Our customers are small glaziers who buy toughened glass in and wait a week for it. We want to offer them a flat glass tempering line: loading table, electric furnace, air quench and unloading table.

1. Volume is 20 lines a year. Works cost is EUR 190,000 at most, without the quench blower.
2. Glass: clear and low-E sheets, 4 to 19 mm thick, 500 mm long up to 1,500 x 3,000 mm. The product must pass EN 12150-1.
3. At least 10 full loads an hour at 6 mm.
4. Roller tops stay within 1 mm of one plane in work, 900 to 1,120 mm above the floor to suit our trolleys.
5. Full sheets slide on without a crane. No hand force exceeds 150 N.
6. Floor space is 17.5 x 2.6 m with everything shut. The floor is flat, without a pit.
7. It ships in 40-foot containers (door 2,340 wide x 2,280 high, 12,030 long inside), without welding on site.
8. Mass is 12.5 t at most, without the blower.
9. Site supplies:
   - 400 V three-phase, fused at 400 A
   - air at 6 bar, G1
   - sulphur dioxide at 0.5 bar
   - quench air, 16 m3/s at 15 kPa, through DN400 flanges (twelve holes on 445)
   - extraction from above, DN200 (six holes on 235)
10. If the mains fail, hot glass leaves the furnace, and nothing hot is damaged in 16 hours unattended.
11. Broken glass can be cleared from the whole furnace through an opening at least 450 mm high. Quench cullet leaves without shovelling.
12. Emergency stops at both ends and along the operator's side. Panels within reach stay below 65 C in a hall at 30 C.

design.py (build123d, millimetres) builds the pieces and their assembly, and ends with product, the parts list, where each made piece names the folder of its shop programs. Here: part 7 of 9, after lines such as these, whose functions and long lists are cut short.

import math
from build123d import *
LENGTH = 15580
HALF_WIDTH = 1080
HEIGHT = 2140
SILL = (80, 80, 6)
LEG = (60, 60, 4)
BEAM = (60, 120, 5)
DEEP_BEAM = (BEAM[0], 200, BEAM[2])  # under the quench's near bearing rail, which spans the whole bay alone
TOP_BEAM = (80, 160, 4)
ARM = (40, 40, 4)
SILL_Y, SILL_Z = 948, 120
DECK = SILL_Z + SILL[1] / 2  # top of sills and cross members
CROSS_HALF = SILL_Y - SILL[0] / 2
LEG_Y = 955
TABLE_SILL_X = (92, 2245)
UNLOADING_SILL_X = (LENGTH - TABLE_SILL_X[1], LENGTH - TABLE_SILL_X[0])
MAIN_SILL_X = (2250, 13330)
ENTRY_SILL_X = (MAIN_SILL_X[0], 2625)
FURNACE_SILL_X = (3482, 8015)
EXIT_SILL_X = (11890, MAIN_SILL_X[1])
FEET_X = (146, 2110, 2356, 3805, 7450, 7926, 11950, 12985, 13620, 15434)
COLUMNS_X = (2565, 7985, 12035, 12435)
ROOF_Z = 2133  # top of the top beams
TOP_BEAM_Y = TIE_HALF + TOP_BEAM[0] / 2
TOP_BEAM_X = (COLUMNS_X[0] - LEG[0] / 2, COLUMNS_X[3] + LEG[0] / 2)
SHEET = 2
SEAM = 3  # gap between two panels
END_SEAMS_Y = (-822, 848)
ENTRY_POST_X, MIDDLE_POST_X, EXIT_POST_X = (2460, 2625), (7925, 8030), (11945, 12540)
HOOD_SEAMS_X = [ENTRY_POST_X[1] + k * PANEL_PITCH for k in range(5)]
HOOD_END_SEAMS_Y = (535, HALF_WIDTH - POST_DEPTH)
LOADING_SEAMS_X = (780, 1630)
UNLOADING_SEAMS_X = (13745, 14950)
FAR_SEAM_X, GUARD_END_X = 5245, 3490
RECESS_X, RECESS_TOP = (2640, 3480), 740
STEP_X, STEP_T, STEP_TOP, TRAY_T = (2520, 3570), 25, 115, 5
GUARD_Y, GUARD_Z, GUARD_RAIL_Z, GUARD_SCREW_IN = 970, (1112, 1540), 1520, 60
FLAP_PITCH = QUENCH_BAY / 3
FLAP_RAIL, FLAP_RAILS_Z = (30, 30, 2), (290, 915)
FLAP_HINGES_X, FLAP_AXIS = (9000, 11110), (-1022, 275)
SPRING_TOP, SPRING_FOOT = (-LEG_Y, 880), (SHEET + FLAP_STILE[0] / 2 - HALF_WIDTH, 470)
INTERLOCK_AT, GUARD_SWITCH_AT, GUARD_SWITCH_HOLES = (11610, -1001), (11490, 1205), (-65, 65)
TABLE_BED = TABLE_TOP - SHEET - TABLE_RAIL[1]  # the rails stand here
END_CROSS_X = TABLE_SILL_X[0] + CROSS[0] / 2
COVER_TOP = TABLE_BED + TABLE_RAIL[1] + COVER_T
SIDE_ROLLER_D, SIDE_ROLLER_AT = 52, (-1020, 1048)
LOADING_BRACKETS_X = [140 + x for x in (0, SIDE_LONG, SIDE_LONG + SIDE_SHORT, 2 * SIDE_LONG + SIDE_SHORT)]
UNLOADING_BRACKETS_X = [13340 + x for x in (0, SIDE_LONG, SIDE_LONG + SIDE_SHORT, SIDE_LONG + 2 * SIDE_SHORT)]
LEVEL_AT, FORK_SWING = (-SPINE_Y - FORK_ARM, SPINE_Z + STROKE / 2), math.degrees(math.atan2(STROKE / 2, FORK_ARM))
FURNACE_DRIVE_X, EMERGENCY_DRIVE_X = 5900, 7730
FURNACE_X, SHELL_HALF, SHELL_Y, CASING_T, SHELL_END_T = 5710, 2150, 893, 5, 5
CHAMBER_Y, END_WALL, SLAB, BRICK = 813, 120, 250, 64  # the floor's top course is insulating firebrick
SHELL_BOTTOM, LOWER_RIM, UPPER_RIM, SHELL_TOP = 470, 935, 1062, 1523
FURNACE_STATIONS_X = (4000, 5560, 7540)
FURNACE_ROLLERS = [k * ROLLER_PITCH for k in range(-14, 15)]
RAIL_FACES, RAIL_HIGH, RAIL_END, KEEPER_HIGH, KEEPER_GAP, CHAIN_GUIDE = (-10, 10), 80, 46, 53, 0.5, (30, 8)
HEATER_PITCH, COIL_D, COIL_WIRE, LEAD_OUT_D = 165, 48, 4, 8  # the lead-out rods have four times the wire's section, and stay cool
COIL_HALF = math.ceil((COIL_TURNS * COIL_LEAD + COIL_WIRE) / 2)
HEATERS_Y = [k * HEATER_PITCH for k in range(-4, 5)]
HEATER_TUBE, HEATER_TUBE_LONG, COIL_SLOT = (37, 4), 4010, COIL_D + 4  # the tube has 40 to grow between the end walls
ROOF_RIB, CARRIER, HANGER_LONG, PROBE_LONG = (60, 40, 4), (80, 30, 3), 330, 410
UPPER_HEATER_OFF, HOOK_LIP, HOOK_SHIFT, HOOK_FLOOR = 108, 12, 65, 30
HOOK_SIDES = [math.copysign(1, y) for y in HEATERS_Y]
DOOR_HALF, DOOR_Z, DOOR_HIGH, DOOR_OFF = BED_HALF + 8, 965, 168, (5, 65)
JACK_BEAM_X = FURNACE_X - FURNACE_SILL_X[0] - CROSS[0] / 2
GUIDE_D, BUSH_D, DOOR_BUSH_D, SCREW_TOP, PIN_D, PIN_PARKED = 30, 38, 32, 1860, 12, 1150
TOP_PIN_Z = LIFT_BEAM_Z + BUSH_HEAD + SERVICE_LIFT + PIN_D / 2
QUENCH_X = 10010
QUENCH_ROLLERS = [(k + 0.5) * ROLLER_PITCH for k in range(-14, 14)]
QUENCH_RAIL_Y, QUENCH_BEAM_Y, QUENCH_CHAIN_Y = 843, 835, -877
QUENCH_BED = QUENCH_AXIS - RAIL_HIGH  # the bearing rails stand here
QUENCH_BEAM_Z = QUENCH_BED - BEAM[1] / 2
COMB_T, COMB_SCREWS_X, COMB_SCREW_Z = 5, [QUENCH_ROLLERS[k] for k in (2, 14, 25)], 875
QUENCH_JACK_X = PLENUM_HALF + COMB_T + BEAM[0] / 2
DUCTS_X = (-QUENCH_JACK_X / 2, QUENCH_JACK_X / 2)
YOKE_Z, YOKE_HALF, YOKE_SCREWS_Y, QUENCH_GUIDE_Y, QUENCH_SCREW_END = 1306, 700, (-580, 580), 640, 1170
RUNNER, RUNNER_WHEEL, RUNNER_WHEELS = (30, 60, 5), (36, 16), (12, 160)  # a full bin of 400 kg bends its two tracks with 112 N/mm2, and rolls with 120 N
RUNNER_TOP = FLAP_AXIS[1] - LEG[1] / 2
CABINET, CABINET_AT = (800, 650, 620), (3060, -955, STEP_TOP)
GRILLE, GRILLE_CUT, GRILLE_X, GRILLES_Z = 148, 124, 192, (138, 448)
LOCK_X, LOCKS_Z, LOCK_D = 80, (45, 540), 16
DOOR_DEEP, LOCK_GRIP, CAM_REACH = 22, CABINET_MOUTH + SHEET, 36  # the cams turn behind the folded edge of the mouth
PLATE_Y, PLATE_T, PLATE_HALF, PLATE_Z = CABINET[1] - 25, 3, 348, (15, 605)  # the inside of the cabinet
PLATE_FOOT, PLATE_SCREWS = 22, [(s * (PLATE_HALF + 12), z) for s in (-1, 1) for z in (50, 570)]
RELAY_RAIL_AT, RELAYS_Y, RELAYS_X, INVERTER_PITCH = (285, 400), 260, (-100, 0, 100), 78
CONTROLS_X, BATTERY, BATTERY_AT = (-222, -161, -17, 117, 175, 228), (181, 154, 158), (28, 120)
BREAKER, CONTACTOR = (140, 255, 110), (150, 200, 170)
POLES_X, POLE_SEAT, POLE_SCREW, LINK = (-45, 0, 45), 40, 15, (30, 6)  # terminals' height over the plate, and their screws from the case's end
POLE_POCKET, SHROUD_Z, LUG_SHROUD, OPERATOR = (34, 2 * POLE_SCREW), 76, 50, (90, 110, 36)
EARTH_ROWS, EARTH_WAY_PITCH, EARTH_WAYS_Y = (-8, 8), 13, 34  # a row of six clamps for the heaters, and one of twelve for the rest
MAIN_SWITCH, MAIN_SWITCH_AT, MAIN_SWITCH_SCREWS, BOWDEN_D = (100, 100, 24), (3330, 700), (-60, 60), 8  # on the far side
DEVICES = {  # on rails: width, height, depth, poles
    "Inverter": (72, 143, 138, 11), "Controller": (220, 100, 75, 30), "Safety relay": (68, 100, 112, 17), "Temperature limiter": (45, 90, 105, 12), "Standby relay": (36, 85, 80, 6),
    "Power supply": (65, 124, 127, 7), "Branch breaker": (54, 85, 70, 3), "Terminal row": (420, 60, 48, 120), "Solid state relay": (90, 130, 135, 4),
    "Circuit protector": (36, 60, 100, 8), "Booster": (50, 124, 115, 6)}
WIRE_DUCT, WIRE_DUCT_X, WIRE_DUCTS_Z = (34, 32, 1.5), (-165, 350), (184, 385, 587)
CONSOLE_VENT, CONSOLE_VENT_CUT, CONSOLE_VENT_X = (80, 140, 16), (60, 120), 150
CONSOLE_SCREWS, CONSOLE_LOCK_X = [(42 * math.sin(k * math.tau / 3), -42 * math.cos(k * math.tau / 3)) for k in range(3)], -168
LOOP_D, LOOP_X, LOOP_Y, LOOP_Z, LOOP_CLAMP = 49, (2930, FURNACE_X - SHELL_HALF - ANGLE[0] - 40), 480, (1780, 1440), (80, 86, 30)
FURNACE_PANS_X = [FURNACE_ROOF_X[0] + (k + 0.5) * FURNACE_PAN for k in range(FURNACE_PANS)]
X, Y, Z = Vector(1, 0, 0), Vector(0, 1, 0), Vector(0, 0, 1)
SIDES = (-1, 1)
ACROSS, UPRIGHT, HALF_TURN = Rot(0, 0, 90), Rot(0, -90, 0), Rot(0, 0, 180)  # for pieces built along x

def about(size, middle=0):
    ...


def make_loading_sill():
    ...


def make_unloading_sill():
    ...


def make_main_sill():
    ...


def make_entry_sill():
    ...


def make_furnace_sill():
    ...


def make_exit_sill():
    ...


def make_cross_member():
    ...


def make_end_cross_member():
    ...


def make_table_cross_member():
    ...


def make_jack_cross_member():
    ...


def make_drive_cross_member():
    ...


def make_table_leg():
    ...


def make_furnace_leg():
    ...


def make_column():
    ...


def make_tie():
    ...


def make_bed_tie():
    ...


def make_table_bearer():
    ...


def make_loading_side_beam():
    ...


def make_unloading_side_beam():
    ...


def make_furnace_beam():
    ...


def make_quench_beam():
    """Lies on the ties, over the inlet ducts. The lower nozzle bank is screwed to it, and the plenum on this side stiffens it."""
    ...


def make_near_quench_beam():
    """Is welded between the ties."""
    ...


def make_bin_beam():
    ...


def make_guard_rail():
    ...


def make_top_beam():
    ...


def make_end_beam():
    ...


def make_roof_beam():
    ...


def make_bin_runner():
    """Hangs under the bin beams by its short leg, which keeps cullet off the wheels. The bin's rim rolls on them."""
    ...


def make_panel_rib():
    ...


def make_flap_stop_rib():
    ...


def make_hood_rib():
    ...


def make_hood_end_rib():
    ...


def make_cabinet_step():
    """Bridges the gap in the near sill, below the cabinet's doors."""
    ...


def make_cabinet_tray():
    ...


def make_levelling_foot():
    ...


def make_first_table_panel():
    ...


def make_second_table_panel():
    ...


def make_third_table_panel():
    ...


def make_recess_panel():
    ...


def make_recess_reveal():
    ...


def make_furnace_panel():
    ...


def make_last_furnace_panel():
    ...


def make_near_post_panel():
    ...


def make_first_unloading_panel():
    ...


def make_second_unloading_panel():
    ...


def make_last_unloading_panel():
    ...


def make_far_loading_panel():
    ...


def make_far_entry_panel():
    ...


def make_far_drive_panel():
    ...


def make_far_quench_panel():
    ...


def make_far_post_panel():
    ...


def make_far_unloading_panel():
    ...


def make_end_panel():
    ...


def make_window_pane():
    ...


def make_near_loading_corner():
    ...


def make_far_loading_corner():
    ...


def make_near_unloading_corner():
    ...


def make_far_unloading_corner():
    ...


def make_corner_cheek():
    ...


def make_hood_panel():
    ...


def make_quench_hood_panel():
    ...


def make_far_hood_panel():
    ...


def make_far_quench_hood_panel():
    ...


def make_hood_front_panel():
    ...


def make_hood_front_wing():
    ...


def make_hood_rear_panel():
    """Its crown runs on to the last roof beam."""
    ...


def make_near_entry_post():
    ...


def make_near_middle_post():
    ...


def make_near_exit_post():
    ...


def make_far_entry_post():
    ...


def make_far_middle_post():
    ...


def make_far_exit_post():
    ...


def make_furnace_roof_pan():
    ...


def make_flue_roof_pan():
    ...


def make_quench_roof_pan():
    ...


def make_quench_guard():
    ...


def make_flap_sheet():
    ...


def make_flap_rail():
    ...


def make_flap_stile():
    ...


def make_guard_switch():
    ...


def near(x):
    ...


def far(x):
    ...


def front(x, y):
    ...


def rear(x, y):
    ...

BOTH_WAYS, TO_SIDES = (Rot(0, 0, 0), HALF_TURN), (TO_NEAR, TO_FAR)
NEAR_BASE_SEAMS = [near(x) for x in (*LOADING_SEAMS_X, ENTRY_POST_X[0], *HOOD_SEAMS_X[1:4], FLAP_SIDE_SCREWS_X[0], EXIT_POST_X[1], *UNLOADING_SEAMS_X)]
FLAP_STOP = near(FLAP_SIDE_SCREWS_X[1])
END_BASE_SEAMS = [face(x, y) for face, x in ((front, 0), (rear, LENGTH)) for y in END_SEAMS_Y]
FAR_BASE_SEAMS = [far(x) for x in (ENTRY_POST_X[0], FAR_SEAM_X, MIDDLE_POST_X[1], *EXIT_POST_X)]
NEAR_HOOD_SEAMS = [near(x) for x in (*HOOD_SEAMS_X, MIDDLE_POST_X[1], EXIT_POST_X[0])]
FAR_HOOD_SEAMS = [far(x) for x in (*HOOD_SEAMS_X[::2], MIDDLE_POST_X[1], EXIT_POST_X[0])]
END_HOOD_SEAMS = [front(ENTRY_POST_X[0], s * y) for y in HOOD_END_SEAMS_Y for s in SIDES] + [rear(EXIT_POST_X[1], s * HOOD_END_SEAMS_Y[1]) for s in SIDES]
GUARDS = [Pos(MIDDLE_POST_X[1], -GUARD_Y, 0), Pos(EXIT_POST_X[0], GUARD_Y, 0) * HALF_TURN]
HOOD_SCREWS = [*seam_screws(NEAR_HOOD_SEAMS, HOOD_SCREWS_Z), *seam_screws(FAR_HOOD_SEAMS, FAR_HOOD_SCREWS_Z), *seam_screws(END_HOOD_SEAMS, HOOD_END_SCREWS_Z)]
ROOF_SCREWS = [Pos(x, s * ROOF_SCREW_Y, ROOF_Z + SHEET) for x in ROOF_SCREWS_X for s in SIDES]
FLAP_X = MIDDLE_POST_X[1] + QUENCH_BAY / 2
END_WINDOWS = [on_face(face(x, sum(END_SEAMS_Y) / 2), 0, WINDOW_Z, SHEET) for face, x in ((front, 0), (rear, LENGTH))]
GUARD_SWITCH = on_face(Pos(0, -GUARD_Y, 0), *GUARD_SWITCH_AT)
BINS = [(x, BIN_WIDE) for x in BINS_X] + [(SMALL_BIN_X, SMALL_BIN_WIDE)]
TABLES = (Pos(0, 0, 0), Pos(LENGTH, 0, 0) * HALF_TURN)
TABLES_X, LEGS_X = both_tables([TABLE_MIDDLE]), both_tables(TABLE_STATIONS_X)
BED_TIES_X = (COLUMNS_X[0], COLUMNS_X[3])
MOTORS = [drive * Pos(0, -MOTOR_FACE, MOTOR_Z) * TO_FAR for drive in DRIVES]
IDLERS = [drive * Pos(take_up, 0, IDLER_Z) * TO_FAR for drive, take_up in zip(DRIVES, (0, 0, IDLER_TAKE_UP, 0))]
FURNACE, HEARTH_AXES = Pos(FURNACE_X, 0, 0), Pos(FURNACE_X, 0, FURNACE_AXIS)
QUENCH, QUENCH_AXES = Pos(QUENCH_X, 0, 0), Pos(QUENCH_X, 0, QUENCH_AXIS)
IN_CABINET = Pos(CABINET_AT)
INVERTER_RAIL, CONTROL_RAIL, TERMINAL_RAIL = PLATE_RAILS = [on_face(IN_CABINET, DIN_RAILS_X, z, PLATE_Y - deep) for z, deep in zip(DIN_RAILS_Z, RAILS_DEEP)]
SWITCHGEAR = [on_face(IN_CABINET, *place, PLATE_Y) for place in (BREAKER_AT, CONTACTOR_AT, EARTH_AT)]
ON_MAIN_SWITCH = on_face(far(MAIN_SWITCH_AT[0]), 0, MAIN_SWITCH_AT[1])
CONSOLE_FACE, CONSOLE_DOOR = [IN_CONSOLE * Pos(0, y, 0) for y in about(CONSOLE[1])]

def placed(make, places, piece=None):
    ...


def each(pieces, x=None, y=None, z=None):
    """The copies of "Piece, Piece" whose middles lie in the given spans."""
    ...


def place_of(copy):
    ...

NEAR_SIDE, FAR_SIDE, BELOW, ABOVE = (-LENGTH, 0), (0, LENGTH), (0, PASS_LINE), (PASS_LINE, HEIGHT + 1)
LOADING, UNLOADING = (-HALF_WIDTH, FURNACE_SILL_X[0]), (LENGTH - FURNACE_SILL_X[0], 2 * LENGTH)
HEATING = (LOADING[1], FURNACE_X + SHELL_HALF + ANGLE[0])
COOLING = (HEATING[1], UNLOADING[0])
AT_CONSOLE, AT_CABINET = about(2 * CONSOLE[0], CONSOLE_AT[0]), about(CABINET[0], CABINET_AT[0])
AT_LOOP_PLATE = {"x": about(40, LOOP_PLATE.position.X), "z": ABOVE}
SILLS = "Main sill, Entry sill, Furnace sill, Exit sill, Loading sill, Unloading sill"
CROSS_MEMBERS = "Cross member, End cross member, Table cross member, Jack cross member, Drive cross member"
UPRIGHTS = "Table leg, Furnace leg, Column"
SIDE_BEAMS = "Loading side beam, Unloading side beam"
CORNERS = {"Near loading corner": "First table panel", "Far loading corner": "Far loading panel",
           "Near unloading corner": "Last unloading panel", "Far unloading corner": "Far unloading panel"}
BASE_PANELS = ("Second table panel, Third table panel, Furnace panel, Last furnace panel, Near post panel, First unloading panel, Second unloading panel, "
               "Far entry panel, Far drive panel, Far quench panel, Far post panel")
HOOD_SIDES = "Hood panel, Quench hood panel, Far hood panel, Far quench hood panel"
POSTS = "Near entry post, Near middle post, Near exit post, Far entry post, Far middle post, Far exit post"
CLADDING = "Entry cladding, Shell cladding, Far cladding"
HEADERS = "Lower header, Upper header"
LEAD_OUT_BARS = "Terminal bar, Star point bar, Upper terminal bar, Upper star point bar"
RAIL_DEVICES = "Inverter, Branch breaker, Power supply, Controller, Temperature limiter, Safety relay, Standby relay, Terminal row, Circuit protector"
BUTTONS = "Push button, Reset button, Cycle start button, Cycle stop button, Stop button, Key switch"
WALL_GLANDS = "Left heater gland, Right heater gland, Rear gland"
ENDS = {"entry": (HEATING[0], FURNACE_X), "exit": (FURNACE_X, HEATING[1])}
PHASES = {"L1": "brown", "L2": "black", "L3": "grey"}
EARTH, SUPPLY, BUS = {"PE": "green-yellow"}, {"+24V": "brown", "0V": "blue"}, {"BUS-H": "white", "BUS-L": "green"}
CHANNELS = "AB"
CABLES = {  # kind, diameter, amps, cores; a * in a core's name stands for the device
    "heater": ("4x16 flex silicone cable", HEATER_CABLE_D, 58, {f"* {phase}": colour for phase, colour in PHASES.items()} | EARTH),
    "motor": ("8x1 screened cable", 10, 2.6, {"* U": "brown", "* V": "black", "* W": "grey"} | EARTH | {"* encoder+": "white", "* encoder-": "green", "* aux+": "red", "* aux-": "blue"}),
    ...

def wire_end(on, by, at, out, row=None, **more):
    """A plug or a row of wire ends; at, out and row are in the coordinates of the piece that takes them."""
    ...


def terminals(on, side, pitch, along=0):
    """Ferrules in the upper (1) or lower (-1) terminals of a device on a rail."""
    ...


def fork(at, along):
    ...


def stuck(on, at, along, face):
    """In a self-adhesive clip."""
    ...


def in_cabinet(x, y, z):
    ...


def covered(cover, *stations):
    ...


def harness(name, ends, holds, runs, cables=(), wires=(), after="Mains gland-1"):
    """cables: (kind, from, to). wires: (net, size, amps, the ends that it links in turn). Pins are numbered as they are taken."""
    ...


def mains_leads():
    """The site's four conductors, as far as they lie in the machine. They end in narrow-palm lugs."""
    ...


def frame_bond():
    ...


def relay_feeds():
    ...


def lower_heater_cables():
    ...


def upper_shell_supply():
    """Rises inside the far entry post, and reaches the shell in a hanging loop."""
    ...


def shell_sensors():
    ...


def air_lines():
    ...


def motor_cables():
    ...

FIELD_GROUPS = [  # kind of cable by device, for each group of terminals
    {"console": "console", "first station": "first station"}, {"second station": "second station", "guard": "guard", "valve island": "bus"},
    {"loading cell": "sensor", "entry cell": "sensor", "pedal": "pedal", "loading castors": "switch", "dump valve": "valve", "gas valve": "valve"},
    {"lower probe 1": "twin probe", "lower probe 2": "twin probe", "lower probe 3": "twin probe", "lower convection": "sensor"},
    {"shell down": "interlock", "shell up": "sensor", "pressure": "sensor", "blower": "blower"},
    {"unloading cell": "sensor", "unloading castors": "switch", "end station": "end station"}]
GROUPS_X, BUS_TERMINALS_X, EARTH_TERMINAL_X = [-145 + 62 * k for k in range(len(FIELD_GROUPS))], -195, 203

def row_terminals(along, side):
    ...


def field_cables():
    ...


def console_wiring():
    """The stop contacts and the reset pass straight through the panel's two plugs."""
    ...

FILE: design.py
def cabinet_wiring():
    inverters = [f"inverter {k}" for k in range(1, 7)]
    relays = [f"relay {k}" for k in range(1, 7)]
    ends = {name: terminals(f"Inverter-{k}", 1, 6.5) for k, name in enumerate(inverters, 1)}
    ends |= {name: wire_end(f"Solid state relay-{k}", "ferrule", (0, 0, DEVICES["Solid state relay"][2]), Z, X, pitch=5) for k, name in enumerate(relays, 1)}
    ends |= {f"group {k}": row_terminals(x, 1) for k, x in enumerate(GROUPS_X, 1)}
    ends |= {"tap": wire_end("Main breaker-1", "ferrule", (BREAKER[0] / 2, 100, 60), X, Y, pitch=10), "coil": wire_end("Heater contactor-1", "ferrule", (CONTACTOR[0] / 2, 0, 60), X, Y, pitch=8),
             "breaker in": terminals("Branch breaker-1", 1, 18), "breaker out": terminals("Branch breaker-1", -1, 18), "supply in": terminals("Power supply-1", 1, 10),
             "supply out": terminals("Power supply-1", -1, 9), "outputs": terminals("Controller-1", 1, 5, -60), "inputs": terminals("Controller-1", -1, 5),
             "limiter": terminals("Temperature limiter-1", 1, 8), "safety": terminals("Safety relay-1", 1, 4), "standby": terminals("Standby relay-1", 1, 6),
             "limiter probes": terminals("Temperature limiter-1", -1, 3.5, -11), "safety field": terminals("Safety relay-1", -1, 4),
             "protector in": terminals("Circuit protector-1", 1, 8), "protector out": wire_end("Circuit protector-1", "ferrule", (0, 4, DEVICES["Circuit protector"][2]), Z, X, pitch=4),
             "auxiliary switch": wire_end("Main breaker-1", "ferrule", (BREAKER[0] / 2 - 20, 85, BREAKER[2]), Z, X, pitch=10),
             "shell bus": row_terminals(BUS_TERMINALS_X, 1), "battery": wire_end("Battery-1", "spade 6.3", (0, 55, BATTERY[2] + 8), Z, X, pitch=140),
             "earth": row_terminals(EARTH_TERMINAL_X, 1), "earth bar": wire_end("Earth bar-1", "ferrule", (EARTH_ROWS[1], EARTH_WAYS_Y, POLE_SEAT), Z, Y, pitch=EARTH_WAY_PITCH / 2),
             "booster": terminals("Booster-1", -1, 8), "roof fan": wire_end("Roof fan-1", "ferrule", (-110, -110, -8), -Z, Y, pitch=5, after="Roof fan-1"),
             "left door": wire_end("Earth tab-1", "spade 6.3", (0, 0, 11), Z, X), "right door": wire_end("Earth tab-2", "spade 6.3", (0, 0, 11), Z, X),
             "left fan": wire_end("Filter fan-1", "ferrule", (-61, 0, -45), -X, Y, pitch=5), "right fan": wire_end("Filter fan-2", "ferrule", (61, 0, -45), X, Y, pitch=5)}
    ducts = (["breaker out", "shell bus", "supply out", "group 1", "group 2", "group 3", "inputs", "group 4", "group 5", "group 6", "earth",
              "limiter probes", "safety field", "protector in", "protector out"],
             ["breaker in", "supply in", "outputs", "limiter", "safety", "standby"], [*inverters, "roof fan"])
    middle = PLATE_Y - WIRE_DUCT[1] / 2
    holds = {f"spine {k}": fork(in_cabinet(WIRE_DUCT_X[0], middle, z - 45), Z) for k, z in enumerate(WIRE_DUCTS_Z[:2], 1)}
    runs = [{"via": list(holds), "in": "Wiring duct-1"}]
    for k, (z, served) in enumerate(zip(WIRE_DUCTS_Z, ducts), 1):
        stations = {}
        for name in served:
            stations.setdefault(max(round((ends[name]["at"][0] - CABINET_AT[0] - 45) / 40) * 40, -120), []).append(name)
        forks = {f"duct {k} at {x}": fork(in_cabinet(x, middle, z), X) for x in sorted(stations)}
        holds |= forks
        runs.append({"via": [f"spine {min(k, 2)}", *[in_cabinet(WIRE_DUCT_X[0], middle, z - 45)] * (k > 2), *forks], "in": "Wiring duct-1"})
        runs += [covered("sleeve", f"duct {k} at {x}", name) for x, names in stations.items() for name in names]
    holds["floor"] = stuck("Cabinet floor-1", in_cabinet(-130, 380, SHEET), Y, Z)
    runs += [covered("sleeve", "spine 1", "tap"), ["spine 2", "coil"], covered("ties", "spine 1", in_cabinet(-150, 520, 40), "floor"), ["floor", in_cabinet(-120, 200, 230), "battery"],
             covered("ties", "spine 1", in_cabinet(-180, 510, 160), "earth bar"), ["spine 2", in_cabinet(-190, 480, 330), "auxiliary switch"]]
    for s, side, bank in zip(SIDES, ("left", "right"), (relays[:3], relays[3:])):
        holds |= {f"{side} relays": fork(in_cabinet(s * 190, RELAYS_Y, 260), Z), f"{side} hinge": stuck("Cabinet floor-1", in_cabinet(s * 340, 110, SHEET), X, Z)}
        runs += [covered("ties", "floor", in_cabinet(s * 40 - 120, 280, 25), in_cabinet(s * 170, 260, 80), f"{side} relays"), *([f"{side} relays", relay] for relay in bank),
                 covered("spiral", "floor", in_cabinet(s * 30 - 130, 250, 10), in_cabinet(s * 220, 190, 10), f"{side} hinge", in_cabinet(s * 375, 70, 80), f"{side} fan"),
                 [f"{side} hinge", in_cabinet(s * 350, 95, 50), f"{side} door"]]
    runs.append(covered("sleeve", "right relays", in_cabinet(210, 130, 260), "booster"))
    power, control, signal = "4 mm2 black", "0.75 mm2 blue", "0.34 mm2 white"
    extension = {"K+": "0.22 mm2 KX green", "K-": "0.22 mm2 KX white"}
    fans = ["roof fan", *relays, "left fan", "right fan"]
    fused = ["shell bus", *(f"group {k}" for k in range(1, len(FIELD_GROUPS) + 1))]
    stop_links = {0: ["safety field", "group 1"], 2: ["group 1", "group 2"], 3: ["group 2", "group 6"], 4: ["group 6", "safety field"]}  # a jumper makes link 1
    quench_drives = ["inverter 3", "inverter 6"]
    zones = {"LINE": ["standby", "safety", *(name for name in inverters if name not in quench_drives)], "QUENCH": ["safety", *quench_drives]}
    wires = [*((phase, "6 mm2 black", 16, ["tap", "breaker in"]) for phase in PHASES),
             *((f"{phase} fused", power, 12, ["supply in", "breaker out", *inverters]) for phase in PHASES),
             *(("PE", "4 mm2 green-yellow", 0, ["earth bar", bonded]) for bonded in (*inverters, "supply in", "booster", "left door", "right door")),
             ("PE", "1.5 mm2 green-yellow", 0, ["earth bar", "earth"]), ("PE>0V", "4 mm2 green-yellow", 0, ["earth bar", "supply out"]),
             ("BATTERY+", "6 mm2 red", 17, ["battery", "auxiliary switch"]), ("BATTERY+ switched", "6 mm2 red", 17, ["auxiliary switch", "supply out", "standby", "booster"]),
             ("BATTERY-", "6 mm2 blue", 17, ["battery", "supply out", "standby", "booster"]), ("SUPPLY GOOD", control, 0.1, ["supply out", "inputs"]),
             *((f"DC LINK{pole}", "1.5 mm2 600 V orange", 0.3, ["booster", "inverter 3"]) for pole in "+-"),
             ("BOOSTER ON", signal, 0.02, ["outputs", "booster"]), ("FIELD ON", signal, 0.02, ["outputs", "protector in"]),
             *((f"STANDBY {way}", signal, 0.02, ["outputs", "standby"]) for way in ("FORWARD", "BACK")),
             ("+24V SUPPLY", "4 mm2 red", 12, ["supply out", "protector in"]), ("0V", "4 mm2 blue", 12, ["supply out", "protector in"]),
             ("+24V F1", "1 mm2 red", 3, ["protector out", "safety", "limiter", "outputs", "coil"]), ("+24V FANS", "1 mm2 red", 4.4, ["supply out", *fans]),
             ("0V", "1 mm2 blue", 5.4, ["protector in", "limiter", "outputs", *fans]),
             ("0V", "1 mm2 blue", 0.5, ["group 2", "safety", *inverters]),  # the return of the inverters' safe inputs
             *((f"+24V F{k}", "0.5 mm2 red", 1.5, ["protector out", group]) for k, group in enumerate(fused, 2)),
             ("0V", "2.5 mm2 blue", 8, ["supply out", "shell bus"]),  # a jumper bar takes it along the row
             *((net, signal, 0.05, ["shell bus", "group 1", "group 2", "outputs", *inverters]) for net in BUS),
             *((f"STOP {channel}{k}", signal, 0.1, link) for channel in CHANNELS for k, link in stop_links.items()), ("RESET", signal, 0.02, ["group 1", "safety field"]),
             *((f"{zone} TORQUE ON {channel}", signal, 0.1, served) for zone, served in zones.items() for channel in CHANNELS),
             ("VALVES ON", control, 1, ["safety field", "group 2", "shell bus"]), *((net, signal, 0.02, ["outputs", "safety"]) for net in ("HEAT ON", "GAS ON", "LINE CLEAR", "QUENCH CLEAR")),
             ("HEAT ALLOWED", control, 0.5, ["safety", "limiter"]), ("HEAT SAFE", control, 0.5, ["limiter", "coil"]), ("CONTACTOR OPEN", control, 0.02, ["coil", "safety"]),
             ("RETURN", control, 0.5, ["coil", "outputs", *relays]), *((f"{relay} on", signal, 0.02, ["outputs", relay]) for relay in relays)]
    for k, group in enumerate(FIELD_GROUPS, 1):
        for net in (core.replace("*", device) for device, kind in group.items() for core in CABLES[kind][3] if "*" in core):
            unit = "safety field" if "SAFE" in net else "limiter probes" if "limit" in net else "inputs"
            wires.append((net, extension.get(net[-2:], signal), 0.02, [f"group {k}", unit]))
    return harness("Cabinet", ends, holds, runs, wires=wires)


def switch_cable():
    """The push-pull cable from the main switch's handle to the breaker."""
    operator = SWITCHGEAR[0] * Pos(0, -OPERATOR[1] / 2, BREAKER[2] + OPERATOR[2] / 2)
    way = [(ON_MAIN_SWITCH.position, -Y), (ON_MAIN_SWITCH.position - Y * 500, -Y), (in_cabinet(150, 880, 290), (-0.1, -0.6, -0.8)), (place_of("Rear gland-1").position, -Y),
           (in_cabinet(10, 480, 66), -X), (in_cabinet(-200, 475, 70), -X), (operator.position, Z)]
    return {"d": BOWDEN_D, "finish": "black plastic", "through": [["frame", list(point), list(heading)] for point, heading in way]}


def list_harnesses():
    return [*mains_leads(), frame_bond(), *relay_feeds(), *lower_heater_cables(), upper_shell_supply(), shell_sensors(),
            motor_cables(), field_cables(), cabinet_wiring(), console_wiring(), *air_lines()]


# ======== Order of assembly. Each helper gives a list of steps.


def put(pieces, way, travel, **spans):
    copies = each(pieces, **spans) if isinstance(pieces, str) else pieces
    return [{"put": copies, "from": list(way), "travel": travel}] if copies else []


def put_along(pieces, *path, **spans):
    return [{"put": each(pieces, **spans) if isinstance(pieces, str) else pieces, "path": [list(move) for move in path]}]


def put_in_turn(pieces, way, travel, **spans):
    return [step for piece in pieces.split(", ") for step in put(piece, way, travel, **spans)]


def put_from_sides(pieces, travel, **spans):
    return put(pieces, -Y, travel, y=NEAR_SIDE, **spans) + put(pieces, Y, travel, y=FAR_SIDE, **spans)


def put_on_axis(pieces, travel, **spans):
    """Screws, and all else that comes along its own z."""
    ways = {}
    for copy in each(pieces, **spans) if isinstance(pieces, str) else pieces:
        ways.setdefault(tuple(round(v, 4) + 0 for v in place_of(copy).z_axis.direction), []).append(copy)
    return [step for way, copies in ways.items() for step in put(copies, way, travel)]


def groups(built, *path):
    """Groups that are built aside and then brought in together; the path runs from their place outward."""
    return [*[{"group": name, "steps": steps} for name, steps in built.items()], *put_along([f"@{name}" for name in built], *path)]


def wound(copies):
    return [{"put": copies, "in_place": "wound"}]


def frame_steps(span):
    return [*put(SILLS, Z, 200, x=span, y=FAR_SIDE), *put(CROSS_MEMBERS, -Y, 200, x=span), *put(SILLS, -Y, 200, x=span, y=NEAR_SIDE),
            *put_in_turn("Cabinet tray, Cabinet step", -Y, 700, x=span), *put("Earth stud", Z, 50, x=span), *put("Levelling foot", -Z, 200, x=span),
            *put_in_turn(f"Panel rib, Flap stop rib, Motor bracket, Air panel, {UPRIGHTS}, Bin beam, Flap spring post, Tie, Bed tie, Table bearer, {SIDE_BEAMS}, Furnace beam, Quench beam, "
                         "Near quench beam, Furnace bearing rail, Quench bearing rail, Guard rail, Top beam, End beam, Roof beam, Hood rib, Hood end rib", Z, HEIGHT, x=span),
            *put("Bin runner", -Y, 2 * HALF_WIDTH, x=span), *put_in_turn("Tray post, Table tray", Z, 100, x=span), *put("Loop hanger", X, 50, x=span),
            *put("Loop clamp", Y, 50, x=span, z=about(40, LOOP_Z[0])), *put("Sensor strip", -Y, 50, x=span), *put("Lift sensor", X, 50, x=span),
            *put("Cylinder body, Cylinder rod", Z, 100, x=span, z=BELOW), *put("Screw M8x90", -Z, 100, x=span)]


def lift_steps():
    shaft = [*put("Shell lift shaft", Z, 100), *put(["Lift motor-1", "Lift motor sleeve-1"], X, 2100)]
    for way, span in zip((-X, X), ENDS.values()):
        shaft += put("Bevel box, Bevel input, Bevel output", way, 100, x=span)
    jacks = [step for s, side in zip(SIDES, (NEAR_SIDE, FAR_SIDE))
             for step in (*put_along("Shell jack, Shell jack screw, Jack worm", Z * 30, Y * -s * 150, Z * HEIGHT, x=HEATING, y=side),
                          *put_along("Screw M10x25", Z * 40, Y * s * 300, x=HEATING, y=about(SILL[0], s * SILL_Y)))]
    return [*groups({"lift drive": shaft}, Z * 30, X * -6000), *jacks,
            *put("Screw M10x25", Z, 40, x=HEATING, y=about(2 * CROSS_HALF)), *put("Lift cross shaft", -Y, 2000), *put_on_axis("Shaft collar", 30, z=BELOW)]


def drive_steps(k):
    way, motor = MOTORS[k - 1].z_axis.direction, "Gear motor, Gear motor shaft, Emergency motor, Emergency motor shaft"
    here = {"x": about(200, MOTORS[k - 1].position.X), "z": (DECK, SHELL_BOTTOM)}
    steps = [*put(motor, -way, 100, **here), *put_in_turn("Screw M8x20, Motor sprocket", way, 40, **here)]
    if k <= len(IDLERS):
        steps += [*put_along("Idler pin", way * 26, X * 150, way * 400, **here), *put("Idler nut", -way, 30, **here), *put_in_turn("Idler sprocket, Idler clip", way, 30, **here)]
    return steps


def heater_steps(*path, **spans):
    heaters = {f"heater {coil.split('-')[1]}": put([tube_], Z, 100) + put([coil], X, 2 * COIL_HALF + 100)
               for coil, tube_ in zip(each("Heater coil", **spans), each("Heater tube", **spans))}
    return groups(heaters, *path)


def hooked_heater_steps():
    """Each upper element goes in by itself, from below."""
    play = (COIL_SLOT - COIL_D) / 2
    return [step for y, s in zip(HEATERS_Y, HOOK_SIDES)
            for step in heater_steps(Y * s * play, Z * (HOOK_LIP + play), Y * s * (HOOK_SHIFT - play), Z * -400, y=about(20, y), z=ABOVE)]


def grid_steps(level, way):
    return [*put(HEADERS, Z, 100, z=level), *put("Jet pipe", X, 100, z=level), *put("Lower riser, Upper riser", way, 100, z=level)]


def terminal_steps(level, way):
    return put_in_turn(f"{LEAD_OUT_BARS}, Screw M6x12", way, 500, x=HEATING, z=level)


def keeper_steps(line, span, driven):
    idle = NEAR_SIDE if driven == FAR_SIDE else FAR_SIDE
    keeper = put_in_turn(f"{line} bearing keeper, {line} chain guide", Z, 50, y=driven)
    return [*groups({f"{line.lower()} chain keeper": keeper}, Z * 100), *put(f"{line} bearing keeper", Z, 100, y=idle),
            *put_along("Screw M8x70", Z * 100, Y * -400, x=span, y=NEAR_SIDE), *put_along("Screw M8x70", Z * 100, Y * 400, x=span, y=FAR_SIDE)]


def furnace_steps():
    lower = [*put_in_turn("Lower casing, Lower shell end, Steady beam, Guide bush, Floor lining, Hearth course, Lower side lining, Lower end lining, Heater bearer", Z, 600, z=BELOW),
             *put_in_turn("Guide post, Door sill", Z, 200), *terminal_steps(BELOW, -Z), *heater_steps(Z * 500, z=BELOW), *put("Radiation plate", Z, 300),
             *groups({"lower grid": grid_steps(BELOW, -Z)}, Z * 600), *groups({"gas lance": put_in_turn("Gas pipe, Gas pipe plug", -Y, 20)}, Y * 1900),
             *put("Convection valve", -Z, 500, z=BELOW)]
    rollers = {}
    for k, x in enumerate(FURNACE_ROLLERS, 1):
        here = {"x": about(20, FURNACE_X + x)}
        rollers[f"ceramic roller {k}"] = [*put("Ceramic roller", Z, 100, **here), *put_from_sides("Furnace bearing", 60, **here), *put("Furnace sprocket", Y, 40, **here)]
    hooks = [*put("Bearer carrier", Z, 100), *put("Hook bearer", Y, 2 * CHAMBER_Y), *groups({"upper grid": grid_steps(ABOVE, Z)}, Z * 400)]
    doors = {f"{end} door leaf": [*put("Door pan", Z, 100, x=span), *put("Door board", way, 100, x=span), *put_in_turn("Door bar, Door rod", Z, 100, x=span)]
             for way, (end, span) in zip((X, -X), ENDS.items())}
    nut_screws = [copy for copy in each("Screw M8x20", x=HEATING, z=ABOVE) if abs(place_of(copy).position.Y) > DOOR_HALF]
    upper = [*put_in_turn("Upper casing, Upper shell end, Roof lining, Upper side lining, Upper end lining, Roof anchor, Wall anchor", -Z, 600),
             *put_in_turn("Lift beam, Loop plate, Roof rib, Shell tray, Vent stack", Z, 400, z=ABOVE), *put(["Loop clamp-2"], -X, 50),
             *put_in_turn("Guide bush, Door bush, Vent damper, Flue pipe, Pyrometer", Z, 400, z=ABOVE), *put("Shell terminal", -X, 50), *put("Screw M6x12", -X, 50, **AT_LOOP_PLATE),
             *terminal_steps(ABOVE, Z), *groups({"upper hooks": hooks}, Z * -600), *put("Hanger bolt", -Z, 600), *hooked_heater_steps(),
             *put_in_turn("Convection valve, Thermocouple", Z, 500, z=ABOVE),
             *put("Cylinder body, Cylinder rod", Z, 400, x=HEATING), *put_from_sides("Pilot check", 15),
             *put("Screw M8x20", -Z, 40, x=HEATING, y=about(100), z=ABOVE), *groups(doors, Z * -400),
             *put("Jack nut", -Z, 300, x=HEATING), *put(nut_screws, -Z, 60),  # the jacks are run to draw the shell down onto their screws
             *put("Cladding rail", -Y, 100), *put_from_sides(CLADDING, 100)]
    return [*groups({"lower shell": lower}, Z * 1800), *put_along("Thermocouple", Z * (-PROBE_LONG - 5), X * -60, z=BELOW),
            *put_on_axis("Safety pin", 60, z=about(20, PIN_PARKED)), *groups(rollers, Z * 120, Y * 2200), *put("Insulating shoe", Z, 1200),
            *keeper_steps("Furnace", HEATING, FAR_SIDE), *put("Glass sheet", Z, 1200),
            *groups({"upper shell": upper}, Z * 1200), *put_on_axis("Safety pin", 60, z=about(20, TOP_PIN_Z))]

def quench_steps():
    lower = put_in_turn("Lower plenum, Lower plenum end, Lower plenum deck, Lower nozzle bar", Z, 600) + put_from_sides("Nozzle comb", 50, z=BELOW)
    upper = [*put_in_turn("Upper plenum, Plenum web, Upper plenum end, Upper plenum deck, Upper nozzle bar", -Z, 300), *put_from_sides("Nozzle comb", 50, z=ABOVE),
             *put(["Duct collar-1", "Duct collar-2"], Z, 60)]
    rollers = {}
    for k, x in enumerate(QUENCH_ROLLERS, 1):
        here = {"x": about(20, QUENCH_X + x)}
        rollers[f"roped roller {k}"] = [*put("Quench roller", Z, 100, **here), *wound(each("Aramid rope", **here)), *put_from_sides("Quench bearing", 60, **here),
                                        *put("Quench sprocket", -Y, 40, **here)]
    yokes = {f"yoke {k}": put([f"Quench yoke-{k}"], Z, 100) + put([f"Yoke bush-{k}"], Z, 150) for k in (1, 2)}
    lift = [*put("Quench lift shaft", Z, 100), *put("Lift motor, Lift motor sleeve", X, 2300, x=COOLING), *put_on_axis("Shaft collar", 100, z=ABOVE)]
    for s in SIDES:
        lift += put("Quench jack, Quench jack screw, Jack worm", X * s, 100, x=about(200, QUENCH_X + s * QUENCH_JACK_X), z=ABOVE)
    return [*groups({"lower bank": lower}, Z * 600, X * 5400), *put_on_axis("Screw M8x20", 40, x=COOLING, z=about(40, COMB_SCREW_Z)),
            *put_in_turn("Inlet duct, Inlet flange, Pressure transmitter", Y, 400), *groups(rollers, Z * 300), *keeper_steps("Quench", COOLING, NEAR_SIDE),
            *put("Quench guide post", -Z, 100), *groups({"nozzle lift drive": lift}, Z * -100),
            *put_along("Screw M10x25", Z * -40, X * -200, Z * 400, x=COOLING, z=(GUARD_RAIL_Z, HEIGHT)),
            *groups(yokes, Z * -210), *put_on_axis("Safety pin", 60, x=COOLING),
            *put("Jack nut", -Z, 90, x=COOLING), *put("Screw M8x20", -Z, 40, x=COOLING, z=ABOVE), *groups({"upper bank": upper}, Y * 2000),
            *put_on_axis("Screw M10x25", 40, z=about(40, YOKE_Z))]


def table_steps(line, span):
    out = -X if line == "loading" else X
    bed = [*put("Roller rail", Z, 100, x=span, y=FAR_SIDE), *put("Table roller shaft, Table roller, Sleeved roller", -Y, 30, x=span),
           *put("Roller rail", -Y, 30, x=span, y=NEAR_SIDE)]
    castors = [*put("Castor arm", Z, 100, x=span), *put("Castor spine", -out, 2200, x=span), *put("Ball castor", Z, 100, x=span)]
    levelling, middle = put("Levelling shaft", Z, 100, x=span), place_of(each("Levelling shaft", x=span)[0]).position.X
    for s, end in zip(SIDES, span):
        levelling += put_in_turn("Levelling fork, Hanger bearing", X * s, 50, x=sorted((middle, end)))
    cover = [*put_in_turn("Chain cover, Unloading chain cover, Photocell post", Z, 50, x=span), *put("Photocell arm", -Y, 50, x=span)]
    brackets = sorted(place_of(copy).position.X for copy in each("Side roller bracket", x=span))
    side = []
    for x, following in zip(brackets, brackets[1:] + brackets[-1:]):
        side += put("Side roller bracket", X, 30, x=about(20, x))
        side += put("Long side roller, Long side roller shaft, Short side roller, Short side roller shaft", X, 30, x=(x, following))
    return [*put("Push rod bush", Z, 100, x=span), *groups({f"{line} castor frame": castors}, Z * -150, out * 3000), *put("Push rod", Z, 600, x=span),
            *groups({f"{line} levelling gear": levelling}, Y.rotate(Axis.X, -FORK_SWING) * -90, Z * -150, out * 2400), *put("Table photocell", Z, 100, x=span),
            *groups({f"{line} bed": bed}, Z * 100, out * 3500), *put("Screw M8x20", Z, 40, x=span, z=about(40, TABLE_BED)), *wound(each("Table chain", x=span)),
            *groups({f"{line} cover": cover}, Z * 100), *put("Screw M8x20", Z, 40, x=span, z=about(40, COVER_TOP)),
            *groups({f"{line} side rollers": side}, Z * 100)[:1]]


def cabinet_steps():
    inside, rails = {"x": AT_CABINET, "y": (CABINET_AT[1], CABINET_AT[1] + PLATE_Y + 10)}, each("Raised rail, DIN rail")
    box = [*put_in_turn("Cabinet floor, Battery tray, Cabinet shell, Cabinet roof", Z, 700), *put_on_axis(rails[len(PLATE_RAILS):], 100)]
    gear = [*put("Mounting plate", Z, 50), *put_on_axis(rails[:len(PLATE_RAILS)] + each("Main breaker, Heater contactor, Earth bar"), 200),
            *put("Screw M6x12", -Y, 200, **inside),
            *put_on_axis(RAIL_DEVICES, 200), *put_in_turn("Wiring duct, Pole link, Screw M8x20, Link shroud", -Y, 200, z=(DECK, RECESS_TOP), **inside)]
    built, swung_in = groups({"switchgear": gear}, Z * 25, Y * -800)
    fitted = [*groups({"cabinet box": box}, Z * 50), built, swung_in | {"turn": {"at": list(in_cabinet(0, PLATE_Y, PLATE_Z[0])), "axis": list(X), "angle": 35}},
              *put(each("Screw M6x12")[-len(PLATE_SCREWS):], Y, 30), *put_on_axis(f"{WALL_GLANDS}, Inlet filter, Roof fan", 100)]
    left_half, right_half = ({"x": sorted((CABINET_AT[0], x))} for x in AT_CABINET)
    left = [*put_in_turn("Left cabinet door, Earth tab, Left door seal", Y, 50, **left_half), *put("Door lock", -Y, 50, **left_half)]
    cams = [step for k, z, opening in zip((1, 2), LOCKS_Z, GRILLES_Z) for step in put_along([f"Lock cam-{k}"], Y * 50, (LOCK_X - GRILLE_X, 0, opening - z), Y * -200)]
    relays = [step for copy in sorted(each("Solid state relay, Booster"), key=lambda copy: -round(place_of(copy).position.Y)) for step in put_on_axis([copy], 100)]
    right = put_in_turn("Right cabinet door, Door tongue, Earth tab, Right door seal", Y, 50, **right_half)
    return [*put("Air service unit, Valve island, Gas flowmeter", Y, 200), *put("Screw M6x12", Y, 200, x=AT_CABINET, y=FAR_SIDE, z=BELOW),
            *groups({"cabinet": fitted}, Z * 40, Y * -800), *put_along("Screw M8x20", Z * 60, Y * -400, z=(0, DECK), **inside), *put("Mains gland", -Z, 40),
            *put_on_axis("Lug shroud", 100), *relays, *put_along("Battery", Z * 35, Y * -400),
            *groups({"right door": right}, Y * -200), *groups({"left door": left}, Y * -200),
            *put_along("Cabinet hinge pin", Z * 630, Y * -300), *cams, *put("Filter fan, Outlet filter", -Y, 200)]


def console_steps():
    back, right = CONSOLE_DOOR.y_axis.direction, CONSOLE_DOOR.x_axis.direction
    box = [*put_in_turn("Console floor, Console shell, Console catch, Console lid", Z, 600), *put("Console handle", right, 50),
           *put("Console swivel", -Z, 50), *put_along("Screw M6x20", Z * 30, back * 300),
           *put_on_axis("Stop disc", 20), *put_on_axis(f"Touch panel, Touch screen, {BUTTONS}", 100)]
    door = [*put_in_turn("Console door, Console seal", -back, 50), *put("Door lock", back, 50, x=AT_CONSOLE)]
    return [*put("Swivel ring", Z, 300), *groups({"console": box}, Z * 100), *put_on_axis(each("Screw M8x20")[-1:], 60),
            *groups({"console back": door}, back * 100), *put("Console hinge leaf, Console hinge flap", right, 50),
            *put_along("Lock cam", back * -70, right * (CONSOLE_VENT_X - CONSOLE_LOCK_X + CAM_REACH / 2 - 5), Z * -300, x=AT_CONSOLE), *put("Console vent", -Z, 50)]


def guard_switch_screws():
    return each("Screw M4x8", x=about(200, GUARD_SWITCH_AT[0]))


def skin_steps():
    screws = each("Hood screw")
    guard_screws, roof_screws = screws[len(HOOD_SCREWS):-len(ROOF_SCREWS)], screws[-len(ROOF_SCREWS):]
    pans = {f"duct pan {k}": put([f"Quench roof pan-{k}"], Z, 50) + put([f"Duct collar-{k + 2}"], -Z, 60) for k in (1, 2)}
    steps = [*put("Flexible duct", Z, 900), *groups(pans, Z * 100), *put("Furnace roof pan, Flue roof pan", Z, 100), *put(roof_screws, Z, 30),
             *put_from_sides("Quench guard", 200), *put_on_axis(guard_screws, 30), *put_on_axis("Guard switch", 100), *put_on_axis(guard_switch_screws(), 100)]
    for corner, side in CORNERS.items():
        x, y, _ = place_of(f"{corner}-1").position
        end, flank = X * (1 if x else -1), Y * math.copysign(1, y)
        welded = [*put(side, Z, 50), *put(corner, end, 300), *put("Corner cheek", -Y, 50, x=about(600, x), y=about(600, y))]
        steps += groups({corner.lower(): welded}, (end + flank) * 300)
    steps += [*put("Console neck", Z, 300), *put_along(each("Screw M8x20")[-2:-1], X * 60, Z * -400, Y * -350, X * -600)]
    glazed = [step for k, out in ((1, -X), (2, X)) for step in groups({f"glazed end {k}": put([f"End panel-{k}"], Z, 50) + put([f"Window pane-{k}"], -out, 100)}, out * 200)]
    flap = [*put(["Flap rail-1"], Z, 50), *put("Flap stile", Z, 50), *put(["Flap rail-2"], Z, 50), *put("Flap sheet", -Y, 200), *put("Handle bracket", -Y, 50), *put("Interlock arm", Z, 50),
            *put("Flap handle", -X, 1900), *put("Handle end plate", X, 50), *put("Handle grip", -X, 200)]
    return [*steps, *groups({"recess": put_in_turn("Recess panel, Recess reveal", Y, 250)}, Y * -300), *put_from_sides(f"{BASE_PANELS}, {HOOD_SIDES}", 300),
            *put_from_sides(POSTS, 300), *glazed, *put("Hood front panel, Hood front wing", -X, 200), *put("Hood rear panel", X, 200),
            *put_on_axis(each("Base screw") + screws[:len(HOOD_SCREWS)], 30), *put("Flap hinge base, Flap hinge arm", -Y, 100),
            *put_along("Gas spring tube, Gas spring rod", X * 20, Y * -300), *put_along("Gas spring pin", X * 90, Y * -300, z=about(20, SPRING_TOP[1])),
            *groups({"quench flap": flap}, Y * -200), *put_along("Gas spring pin", X * 380, Y * 150, Z * -320, Y * -400, z=about(20, SPRING_FOOT[1])),
            *put("Cullet bin, Small cullet bin", -Y, 2 * HALF_WIDTH)]


def list_order():
    spans = {"main frame": (MAIN_SILL_X[0], MAIN_SILL_X[1]), "loading frame": (0, MAIN_SILL_X[0]), "unloading frame": (MAIN_SILL_X[1], LENGTH)}
    main, loading, unloading = ({name: frame_steps(span)} for name, span in spans.items())
    return [*groups(main, Z * 100), *lift_steps(), *drive_steps(2), *drive_steps(3), *drive_steps(5), *put_along("Cable tray", Z * 10, X * -10000),
            *furnace_steps(), *quench_steps(),
            *wound(each("Furnace chain, Quench chain")), *groups(loading, X * -500), *groups(unloading, X * 500), *drive_steps(1), *drive_steps(4),
            *table_steps("loading", LOADING), *table_steps("unloading", UNLOADING),
            *put("Entry photocell", -Z, 50), *cabinet_steps(), *skin_steps(), *put(["@loading side rollers", "@unloading side rollers"], Z, 100),
            *put("Screw M8x50", Z, 80), *console_steps(), *put_on_axis("Button station, Station keypad, Station stop button", 100),
            *put("Main switch base, Main switch handle, Air hatch, Blower socket", Y, 100),
            *put_on_axis([screw for screw in each("Screw M4x8") if screw not in guard_switch_screws()], 100), *put("Pedal base, Pedal guard, Pedal treadle", -X, 300)]


if __name__ == "__main__":
    assembly = Compound(children=[
        *placed(make_main_sill, [Pos(MAIN_SILL_X[0], SILL_Y, SILL_Z)]),  # Main sill
        *placed(make_entry_sill, [Pos(ENTRY_SILL_X[0], -SILL_Y, SILL_Z)]),  # Entry sill
        *placed(make_furnace_sill, [Pos(FURNACE_SILL_X[0], -SILL_Y, SILL_Z)]),  # Furnace sill
        *placed(make_exit_sill, [Pos(EXIT_SILL_X[0], -SILL_Y, SILL_Z)]),  # Exit sill
        *placed(make_loading_sill, [Pos(TABLE_SILL_X[0], s * SILL_Y, SILL_Z) for s in SIDES]),  # Loading sill
        *placed(make_unloading_sill, [Pos(UNLOADING_SILL_X[0], s * SILL_Y, SILL_Z) for s in SIDES]),  # Unloading sill
        *placed(make_cross_member, [Pos(x, 0, SILL_Z) * ACROSS for x in (COLUMNS_X[0], EMERGENCY_DRIVE_X, COLUMNS_X[2])]),  # Cross member
        *placed(make_end_cross_member, [table * Pos(END_CROSS_X, 0, SILL_Z) * ACROSS for table in TABLES]),  # End cross member
        *placed(make_table_cross_member, [Pos(x, 0, SILL_Z) * ACROSS for x in LEGS_X[1::2]]),  # Table cross member
        *placed(make_jack_cross_member, [FURNACE * way * Pos(-JACK_BEAM_X, 0, SILL_Z) * ACROSS for way in BOTH_WAYS]),  # Jack cross member
        *placed(make_drive_cross_member, [Pos(FURNACE_DRIVE_X, 0, SILL_Z) * ACROSS]),  # Drive cross member
        *placed(make_table_leg, [Pos(x, s * LEG_Y, DECK) * UPRIGHT for x in LEGS_X for s in SIDES]),  # Table leg
        *placed(make_furnace_leg, [Pos(x, s * LEG_Y, DECK) * UPRIGHT for x in FURNACE_STATIONS_X for s in SIDES]),  # Furnace leg
        *placed(make_column, [Pos(x, s * LEG_Y, DECK) * UPRIGHT for x in COLUMNS_X for s in SIDES]),  # Column
        *placed(make_tie, [Pos(x, 0, z - LEG[1] / 2) * ACROSS for row, z in ((FURNACE_STATIONS_X, SHELL_BOTTOM), (COLUMNS_X[1:3], QUENCH_BEAM_Z - BEAM[1] / 2)) for x in row]),  # Tie
        *placed(make_bed_tie, [Pos(x, 0, TABLE_BED - LEG[1] / 2) * ACROSS for x in BED_TIES_X]),  # Bed tie
        *placed(make_table_bearer, [Pos(x, 0, TABLE_BED - LEG[1] / 2) * ACROSS for x in LEGS_X]),  # Table bearer
        *placed(make_loading_side_beam, [Pos(LOADING_BRACKETS_X[0], SIDE_ROLLER_AT[0], TABLE_BED + BEAM[1] / 2)]),  # Loading side beam
        *placed(make_unloading_side_beam, [Pos(UNLOADING_BRACKETS_X[0], SIDE_ROLLER_AT[0], TABLE_BED + BEAM[1] / 2)]),  # Unloading side beam
        *placed(make_furnace_beam, [HEARTH_AXES * Pos(0, s * LEG_Y, -RAIL_HIGH - BEAM[1] / 2) for s in SIDES]),  # Furnace beam
        *placed(make_quench_beam, [Pos(QUENCH_X, QUENCH_BEAM_Y, QUENCH_BEAM_Z)]),  # Quench beam
        *placed(make_near_quench_beam, [Pos(QUENCH_X, -QUENCH_BEAM_Y, QUENCH_BED - DEEP_BEAM[1] / 2)]),  # Near quench beam
        *placed(make_bin_beam, [Pos(QUENCH_X, s * LEG_Y, RUNNER_TOP + BEAM[1] / 2) for s in SIDES]),  # Bin beam
        *placed(make_guard_rail, [Pos(QUENCH_X, s * (GUARD_Y - SHEET - ARM[0] / 2), GUARD_RAIL_Z) for s in SIDES]),  # Guard rail
        *placed(make_top_beam, [Pos(TOP_BEAM_X[0], s * TOP_BEAM_Y, ROOF_Z - TOP_BEAM[1] / 2) for s in SIDES]),  # Top beam
        *placed(make_end_beam, [Pos(x - s * TOP_BEAM[0] / 2, 0, ROOF_Z - TOP_BEAM[1] / 2) * ACROSS for s, x in zip(SIDES, TOP_BEAM_X)]),  # End beam
        *placed(make_roof_beam, [QUENCH * Pos(k * QUENCH_JACK_X, 0, ROOF_Z - BEAM[1] / 2) * ACROSS for k in (-1, 0, 1)]),  # Roof beam
        *placed(make_bin_runner, [Pos(x, 0, RUNNER_TOP) * way * Pos(-wide / 2 - SEAM - RUNNER[0], 0, 0) for x, wide in BINS for way in BOTH_WAYS]),  # Bin runner
        *placed(make_panel_rib, NEAR_BASE_SEAMS + END_BASE_SEAMS + FAR_BASE_SEAMS),  # Panel rib
        *placed(make_flap_stop_rib, [FLAP_STOP]),  # Flap stop rib
        *placed(make_hood_rib, NEAR_HOOD_SEAMS + FAR_HOOD_SEAMS),  # Hood rib
        *placed(make_hood_end_rib, END_HOOD_SEAMS),  # Hood end rib
        *placed(make_cabinet_step, [Pos(STEP_X[0], -SILL_Y - SILL[0] / 2, 0)]),  # Cabinet step
        *placed(make_cabinet_tray, [IN_CABINET]),  # Cabinet tray
        *placed(make_levelling_foot, [Pos(x, s * SILL_Y, 0) for x in FEET_X for s in SIDES]),  # Levelling foot

        *placed(make_first_table_panel, [near(0)]),  # First table panel
        *placed(make_second_table_panel, [near(LOADING_SEAMS_X[0])]),  # Second table panel
        *placed(make_third_table_panel, [near(LOADING_SEAMS_X[1])]),  # Third table panel
        *placed(make_recess_panel, [near(ENTRY_POST_X[0])]),  # Recess panel
        *placed(make_recess_reveal, [near(RECESS_X[0]), near(RECESS_X[1] - SHEET)]),  # Recess reveal
        *placed(make_furnace_panel, [near(x) for x in HOOD_SEAMS_X[1:3]]),  # Furnace panel
        *placed(make_last_furnace_panel, [near(HOOD_SEAMS_X[3])]),  # Last furnace panel
        *placed(make_near_post_panel, [near(EXIT_POST_X[0])]),  # Near post panel
        *placed(make_first_unloading_panel, [near(EXIT_POST_X[1])]),  # First unloading panel
        *placed(make_second_unloading_panel, [near(UNLOADING_SEAMS_X[0])]),  # Second unloading panel
        *placed(make_last_unloading_panel, [near(UNLOADING_SEAMS_X[1])]),  # Last unloading panel
        *placed(make_far_loading_panel, [far(ENTRY_POST_X[0])]),  # Far loading panel
        *placed(make_far_entry_panel, [far(FAR_SEAM_X)]),  # Far entry panel
        *placed(make_far_drive_panel, [far(MIDDLE_POST_X[1])]),  # Far drive panel
        *placed(make_far_quench_panel, [far(EXIT_POST_X[0])]),  # Far quench panel
        *placed(make_far_post_panel, [far(EXIT_POST_X[1])]),  # Far post panel
        *placed(make_far_unloading_panel, [far(LENGTH)]),  # Far unloading panel
        *placed(make_end_panel, [front(0, END_SEAMS_Y[1]), rear(LENGTH, END_SEAMS_Y[0])]),  # End panel
        *placed(make_window_pane, END_WINDOWS),  # Window pane
        *placed(make_near_loading_corner, [front(0, END_SEAMS_Y[0])]),  # Near loading corner
        *placed(make_far_loading_corner, [front(0, HALF_WIDTH)]),  # Far loading corner
        *placed(make_near_unloading_corner, [rear(LENGTH, -HALF_WIDTH)]),  # Near unloading corner
        *placed(make_far_unloading_corner, [rear(LENGTH, END_SEAMS_Y[1])]),  # Far unloading corner
        *placed(make_corner_cheek, [Pos(0, END_SEAMS_Y[1] + (SEAM + SHEET) / 2, 0) * table for table in TABLES]),  # Corner cheek
        *placed(make_hood_panel, [near(x) for x in HOOD_SEAMS_X[:-1]]),  # Hood panel
        *placed(make_quench_hood_panel, [near(MIDDLE_POST_X[1])]),  # Quench hood panel
        *placed(make_far_hood_panel, [far(x) for x in HOOD_SEAMS_X[2::2]]),  # Far hood panel
        *placed(make_far_quench_hood_panel, [far(EXIT_POST_X[0])]),  # Far quench hood panel
        *placed(make_hood_front_panel, [front(ENTRY_POST_X[0], HOOD_END_SEAMS_Y[0])]),  # Hood front panel
        *placed(make_hood_front_wing, [front(ENTRY_POST_X[0], y) for y in (HOOD_END_SEAMS_Y[1], -HOOD_END_SEAMS_Y[0])]),  # Hood front wing
        *placed(make_hood_rear_panel, [rear(EXIT_POST_X[1], -HOOD_END_SEAMS_Y[1])]),  # Hood rear panel
        *placed(make_near_entry_post, [near(ENTRY_POST_X[0])]),  # Near entry post
        *placed(make_near_middle_post, [near(MIDDLE_POST_X[0])]),  # Near middle post
        *placed(make_near_exit_post, [near(EXIT_POST_X[0])]),  # Near exit post
        *placed(make_far_entry_post, [far(ENTRY_POST_X[1])]),  # Far entry post
        *placed(make_far_middle_post, [far(MIDDLE_POST_X[1])]),  # Far middle post
        *placed(make_far_exit_post, [far(EXIT_POST_X[1])]),  # Far exit post
        *placed(make_furnace_roof_pan, [Pos(x, 0, ROOF_Z) for x in FURNACE_PANS_X[:-1]]),  # Furnace roof pan
        *placed(make_flue_roof_pan, [Pos(FURNACE_PANS_X[-1], 0, ROOF_Z)]),  # Flue roof pan
        *placed(make_quench_roof_pan, [QUENCH * Pos(x, 0, ROOF_Z) * way for x, way in zip(DUCTS_X, BOTH_WAYS)]),  # Quench roof pan
        *placed(make_quench_guard, GUARDS),  # Quench guard
        *placed(make_guard_switch, [GUARD_SWITCH]),  # Guard switch
        *placed(make_flap_sheet, [near(FLAP_X + k * FLAP_PITCH) for k in (-1, 0, 1)]),  # Flap sheet
        *placed(make_flap_rail, [near(FLAP_X) * Pos(0, SHEET + FLAP_RAIL[0] / 2, z) for z in FLAP_RAILS_Z]),  # Flap rail
        *placed(make_flap_stile, [Pos(x, SPRING_FOOT[0], 0) * UPRIGHT for x in FLAP_HINGES_X]),  # Flap stile
